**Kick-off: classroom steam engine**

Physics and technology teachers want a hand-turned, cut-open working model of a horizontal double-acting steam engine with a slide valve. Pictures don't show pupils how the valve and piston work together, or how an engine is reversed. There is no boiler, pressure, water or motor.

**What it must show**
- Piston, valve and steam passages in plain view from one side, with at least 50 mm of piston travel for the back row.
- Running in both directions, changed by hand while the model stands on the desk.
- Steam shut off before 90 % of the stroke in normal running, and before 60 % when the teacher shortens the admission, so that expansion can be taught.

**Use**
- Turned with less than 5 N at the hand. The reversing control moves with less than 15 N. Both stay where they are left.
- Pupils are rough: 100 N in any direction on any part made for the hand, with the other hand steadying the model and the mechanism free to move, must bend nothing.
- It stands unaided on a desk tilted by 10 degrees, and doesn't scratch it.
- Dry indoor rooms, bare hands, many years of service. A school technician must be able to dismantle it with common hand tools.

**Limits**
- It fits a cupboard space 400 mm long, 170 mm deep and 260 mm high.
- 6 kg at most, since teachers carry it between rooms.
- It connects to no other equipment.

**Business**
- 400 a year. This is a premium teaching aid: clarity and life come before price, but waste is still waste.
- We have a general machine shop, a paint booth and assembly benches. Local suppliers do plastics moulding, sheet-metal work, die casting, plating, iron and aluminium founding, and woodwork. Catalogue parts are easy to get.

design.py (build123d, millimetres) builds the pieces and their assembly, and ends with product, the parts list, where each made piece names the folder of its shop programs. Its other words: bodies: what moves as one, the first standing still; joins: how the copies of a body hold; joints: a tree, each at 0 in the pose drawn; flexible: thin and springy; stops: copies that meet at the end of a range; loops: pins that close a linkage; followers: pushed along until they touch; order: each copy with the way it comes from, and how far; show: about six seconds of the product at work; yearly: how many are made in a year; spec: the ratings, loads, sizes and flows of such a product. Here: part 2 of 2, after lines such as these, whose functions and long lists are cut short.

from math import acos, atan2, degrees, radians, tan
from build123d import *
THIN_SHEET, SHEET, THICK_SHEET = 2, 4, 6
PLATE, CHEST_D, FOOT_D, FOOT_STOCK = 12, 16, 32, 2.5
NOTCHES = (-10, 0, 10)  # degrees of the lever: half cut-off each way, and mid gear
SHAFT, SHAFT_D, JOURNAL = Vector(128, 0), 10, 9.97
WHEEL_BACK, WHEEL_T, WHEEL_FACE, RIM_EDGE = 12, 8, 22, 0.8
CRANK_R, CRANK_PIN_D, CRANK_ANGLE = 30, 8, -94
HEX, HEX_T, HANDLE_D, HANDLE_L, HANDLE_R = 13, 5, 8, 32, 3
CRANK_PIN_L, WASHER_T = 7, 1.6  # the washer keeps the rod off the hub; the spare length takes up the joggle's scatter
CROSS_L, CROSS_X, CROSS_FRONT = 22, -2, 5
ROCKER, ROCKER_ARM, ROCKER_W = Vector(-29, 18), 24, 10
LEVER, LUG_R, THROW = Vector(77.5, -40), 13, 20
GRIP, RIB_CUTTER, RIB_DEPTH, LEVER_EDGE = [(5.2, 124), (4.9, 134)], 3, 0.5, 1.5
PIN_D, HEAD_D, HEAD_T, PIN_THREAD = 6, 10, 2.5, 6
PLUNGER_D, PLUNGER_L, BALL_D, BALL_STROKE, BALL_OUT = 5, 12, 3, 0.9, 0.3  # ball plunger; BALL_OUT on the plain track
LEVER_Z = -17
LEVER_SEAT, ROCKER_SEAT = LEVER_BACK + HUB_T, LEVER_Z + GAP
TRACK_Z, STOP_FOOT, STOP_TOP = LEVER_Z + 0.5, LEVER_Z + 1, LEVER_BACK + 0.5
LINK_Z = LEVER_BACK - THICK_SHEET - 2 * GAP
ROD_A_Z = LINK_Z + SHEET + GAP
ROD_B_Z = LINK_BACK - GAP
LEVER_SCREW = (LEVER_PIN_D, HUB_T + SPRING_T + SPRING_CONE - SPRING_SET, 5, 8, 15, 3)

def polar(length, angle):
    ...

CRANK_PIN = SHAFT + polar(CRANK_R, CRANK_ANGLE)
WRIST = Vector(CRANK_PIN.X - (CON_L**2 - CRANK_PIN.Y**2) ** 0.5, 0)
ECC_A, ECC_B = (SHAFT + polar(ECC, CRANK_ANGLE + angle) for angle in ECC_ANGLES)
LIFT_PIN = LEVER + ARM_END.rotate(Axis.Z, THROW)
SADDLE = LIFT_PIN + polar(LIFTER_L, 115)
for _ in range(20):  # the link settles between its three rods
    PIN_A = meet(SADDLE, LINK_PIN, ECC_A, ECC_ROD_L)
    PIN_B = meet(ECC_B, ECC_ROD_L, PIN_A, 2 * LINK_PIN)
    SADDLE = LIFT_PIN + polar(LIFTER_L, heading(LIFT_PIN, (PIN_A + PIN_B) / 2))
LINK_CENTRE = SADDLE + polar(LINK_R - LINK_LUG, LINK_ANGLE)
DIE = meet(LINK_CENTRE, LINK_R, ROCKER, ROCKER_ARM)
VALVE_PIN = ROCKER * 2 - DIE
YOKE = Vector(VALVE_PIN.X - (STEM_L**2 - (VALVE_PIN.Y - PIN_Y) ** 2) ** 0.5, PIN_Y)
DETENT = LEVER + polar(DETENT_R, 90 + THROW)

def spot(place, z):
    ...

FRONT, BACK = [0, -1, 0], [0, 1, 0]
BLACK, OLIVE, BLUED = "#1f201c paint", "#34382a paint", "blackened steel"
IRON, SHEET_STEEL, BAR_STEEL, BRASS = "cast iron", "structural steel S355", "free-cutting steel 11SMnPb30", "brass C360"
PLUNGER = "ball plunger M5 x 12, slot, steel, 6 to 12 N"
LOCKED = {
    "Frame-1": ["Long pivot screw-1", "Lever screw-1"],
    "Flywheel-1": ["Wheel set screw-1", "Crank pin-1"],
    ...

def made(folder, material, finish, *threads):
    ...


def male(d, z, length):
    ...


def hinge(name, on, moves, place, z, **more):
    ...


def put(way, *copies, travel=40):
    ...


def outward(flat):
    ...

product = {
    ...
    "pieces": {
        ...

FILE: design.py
        "Die screw": made("die_screw", BAR_STEEL, BLUED, male(4, 0, -PIN_THREAD)),
        "Valve screw": made("valve_screw", BAR_STEEL, BLUED, male(4, 0, -PIN_THREAD)),
        "Lever screw": made("lever_screw", BAR_STEEL, BLUED, male(LEVER_SCREW[2], 0, -LEVER_SCREW[3])),

        "Base screw": {"bought": "ISO4762 M6x20"},
        "Keeper screw": {"bought": "ISO7045 M3x8", "finish": BLUED},
        "Strap screw": {"bought": "ISO7045 M2x6", "finish": BLUED},
        "Wheel set screw": {"bought": "ISO4026 M4x6"},
        "Sheave set screw": {"bought": "ISO4026 M3x6"},
        "Rubber pad": {"bought": "FOOT 12x3.5"},
        "Crank washer": {"bought": "ISO7089 M8"},
        "Cross pin": {"bought": "slotted spring pin ISO 8752 2.5 x 12, heavy duty, 4.38 kN", "material": "spring steel",
                      "finish": BLUED, "grams": 0.27},
        "Plunger": {"bought": PLUNGER, "material": "mild steel", "finish": BLUED, "grams": 1.4, "threads": [male(PLUNGER_D, -PLUNGER_L, PLUNGER_L)]},
        "Plunger ball": {"bought": PLUNGER, "material": "hardened steel", "finish": "hardened steel", "grams": 0.11},
        "Disc spring": {"bought": "disc spring DIN 2093 C, 20 x 10.2 x 0.5, 254 N", "material": "spring steel 51CrV4",
                        "finish": "phosphated, dark grey", "grams": 0.91, "flexible": True},
    },
    "bodies": {
        "frame": ["Base-1", "Frame-1"],
        "crank": ["Flywheel-1", "Crankshaft-1", "Wheel set screw-1", "Crank pin-1", "Crank washer-1", "Handle-1",
                  "Sheave-1", "Sheave-2", "Sheave set screw-1", "Sheave set screw-2"],
        "connecting rod": ["Connecting rod-1"],
        "crosshead": ["Crosshead-1", "Pivot screw-1", "Keeper-1", "Keeper screw-1", "Keeper screw-2", "Piston rod-1", "Piston-1",
                      "Cross pin-1", "Cross pin-2"],
        "upper rod": ["Eccentric rod-1"],
        "lower rod": ["Eccentric rod-2"],
        "link": ["Slotted link-1", "Pivot screw-2", "Pivot screw-3", "Long pivot screw-3"],
        "die": ["Die block-1"],
        "rocker": ["Rocker-1", "Valve screw-1", "Die screw-1"],
        "valve rod": ["Valve rod-1"],
        "valve": ["Slide valve-1"],
        "lever": ["Reversing lever-1", "Long pivot screw-2", "Plunger-1"],
        "ball": ["Plunger ball-1"],
        "lifter": ["Lifting link-1"],
    },
    "joins": [
        *[[f"Rubber pad-{n}", "Base-1", "glue"] for n in (1, 2, 3, 4)],
        *[["Cross pin-1", piece, "press"] for piece in ("Piston-1", "Piston rod-1")],
        *[["Cross pin-2", piece, "press"] for piece in ("Crosshead-1", "Piston rod-1")],
        # The threads carry the load; the glue is removable thread-locking compound in them
        *[[screw, piece, "glue"] for piece, screws in LOCKED.items() for screw in screws],
    ],
    "joints": [
        hinge("crank", "frame", "crank", SHAFT, -PLATE, after={"lever": 0}),  # turns at any setting of the lever
        hinge("lever", "frame", "lever", LEVER, LEVER_SEAT, range=[-2 * THROW, 0], holds_by=["Disc spring-1", "Reversing lever-1"]),
        hinge("big end", "crank", "connecting rod", CRANK_PIN, WHEEL_FACE),
        {"name": "piston", "type": "slide", "on": "frame", "moves": "crosshead", "at": spot(WRIST, -PLATE / 2), "axis": [1, 0, 0]},
        hinge("upper strap", "crank", "upper rod", ECC_A, ROD_A_Z),
        hinge("lower strap", "crank", "lower rod", ECC_B, ROD_B_Z),
        hinge("link", "upper rod", "link", PIN_A, LINK_Z),
        hinge("lifter", "lever", "lifter", LIFT_PIN, ROD_A_Z),
        hinge("die", "link", "die", LINK_CENTRE, LINK_Z),  # no pin here: the block slides in the slot curved about this point
        hinge("rocker", "frame", "rocker", ROCKER, LEVER_Z),
        {"name": "valve", "type": "slide", "on": "frame", "moves": "valve", "at": spot(YOKE, -SHEET / 2), "axis": [1, 0, 0]},
        hinge("yoke", "valve", "valve rod", YOKE, -SHEET / 2),  # no pin here: the rod's weight lies on the crown, and it rocks on its nib
        {"name": "detent", "type": "slide", "on": "lever", "moves": "ball", "at": spot(DETENT, TRACK_Z), "axis": BACK,
         "range": [BALL_OUT - BALL_STROKE, BALL_OUT]},
    ],
    "loops": [
        {"between": ["connecting rod", "crosshead"], "at": spot(WRIST, CROSS_FRONT), "axis": FRONT},
        {"between": ["lower rod", "link"], "at": spot(PIN_B, ROD_B_Z), "axis": FRONT},
        {"between": ["lifter", "link"], "at": spot(SADDLE, LINK_Z), "axis": FRONT},
        {"between": ["die", "rocker"], "at": spot(DIE, LINK_Z), "axis": FRONT},
        {"between": ["valve rod", "rocker"], "at": spot(VALVE_PIN, -SHEET / 2), "axis": FRONT},
    ],
    "followers": [{"joint": "detent", "between": ["Plunger ball-1", "Frame-1"], "toward": -1}],
    "stops": [
        {"joint": "lever", "at": 0, "between": ["Reversing lever-1", "Frame-1"]},
        {"joint": "lever", "at": -2 * THROW, "between": ["Reversing lever-1", "Frame-1"]},
    ],
    "order": [
        {"put": ["Base-1"]},
        put([0, 0, -1], "Rubber pad-1", "Rubber pad-2", "Rubber pad-3", "Rubber pad-4"),
        put([0, 0, 1], "Frame-1"),
        put([0, 0, -1], "Base screw-1", "Base screw-2"),
        {"group": "piston", "steps": [{"put": ["Crosshead-1"]}, put([-1, 0, 0], "Piston rod-1"), put([-1, 0, 0], "Piston-1"),
                                      put(FRONT, "Cross pin-1", "Cross pin-2")]},
        put(FRONT, "@piston"),
        put(BACK, "Keeper-1"),
        put(BACK, "Keeper screw-1", "Keeper screw-2"),
        put(BACK, "Rocker-1", "Reversing lever-1"),
        put(BACK, "Disc spring-1"),
        put(BACK, "Long pivot screw-1", "Lever screw-1"),
        put(BACK, "Plunger-1", "Plunger ball-1"),
        put(FRONT, "Valve screw-1", "Slide valve-1"),
        put(FRONT, "Valve rod-1"),
        put(FRONT, "Gland strap-1"),
        put(FRONT, "Strap screw-1", "Strap screw-2"),
        {"group": "wheel", "steps": [{"put": ["Flywheel-1"]}, put(BACK, "Crankshaft-1"), put(outward(0), "Wheel set screw-1", travel=80)]},
        put(FRONT, "@wheel", travel=70),
        {"group": "link", "steps": [{"put": ["Slotted link-1"]}, put(FRONT, "Eccentric rod-1", "Lifting link-1"), put(FRONT, "Pivot screw-2", "Long pivot screw-3")]},
        put(BACK, "@link"),
        put(BACK, "Die block-1", "Sheave-1"),
        put(BACK, "Die screw-1", "Long pivot screw-2"),
        put(outward(1), "Sheave set screw-1"),
        put(BACK, "Eccentric rod-2"),
        put(BACK, "Sheave-2", "Pivot screw-3"),
        put(outward(2), "Sheave set screw-2"),
        put(FRONT, "Crank washer-1"),
        put(FRONT, "Connecting rod-1"),
        put(FRONT, "Pivot screw-1", "Crank pin-1"),
        put(FRONT, "Handle-1"),
    ],
    "show": [
        {"move": {"crank": 360, "lever": 0}, "seconds": 1.5, "steady": True},
        {"move": {"crank": 360, "lever": NOTCHES[-1] - THROW}, "seconds": 0.4},
        {"move": {"crank": 720, "lever": NOTCHES[-1] - THROW}, "seconds": 1.3, "steady": True},
        {"move": {"crank": 720, "lever": -2 * THROW}, "seconds": 0.8},
        {"move": {"crank": 0, "lever": -2 * THROW}, "seconds": 2.5, "steady": True},
    ],
    "spec": {
        "work": [{"drive": "crank", "by": "hand", "out": "piston", "travel": 2 * CRANK_R}],
        "loads": [  # a hand's full force, with the other hand on the base
            {"joint": "lever", "newtons": 100},
            {"on": "Reversing lever-1", "newtons": 100, "way": BACK, "at": spot(LEVER + polar(GRIP[1][1], 90 + THROW), LEVER_Z)},
            {"on": "Handle-1", "newtons": 100, "way": [0, 0, -1], "at": spot(CRANK_PIN, WHEEL_FACE + CRANK_PIN_L + HEX_T + HANDLE_L / 2)},
        ],
    },
}
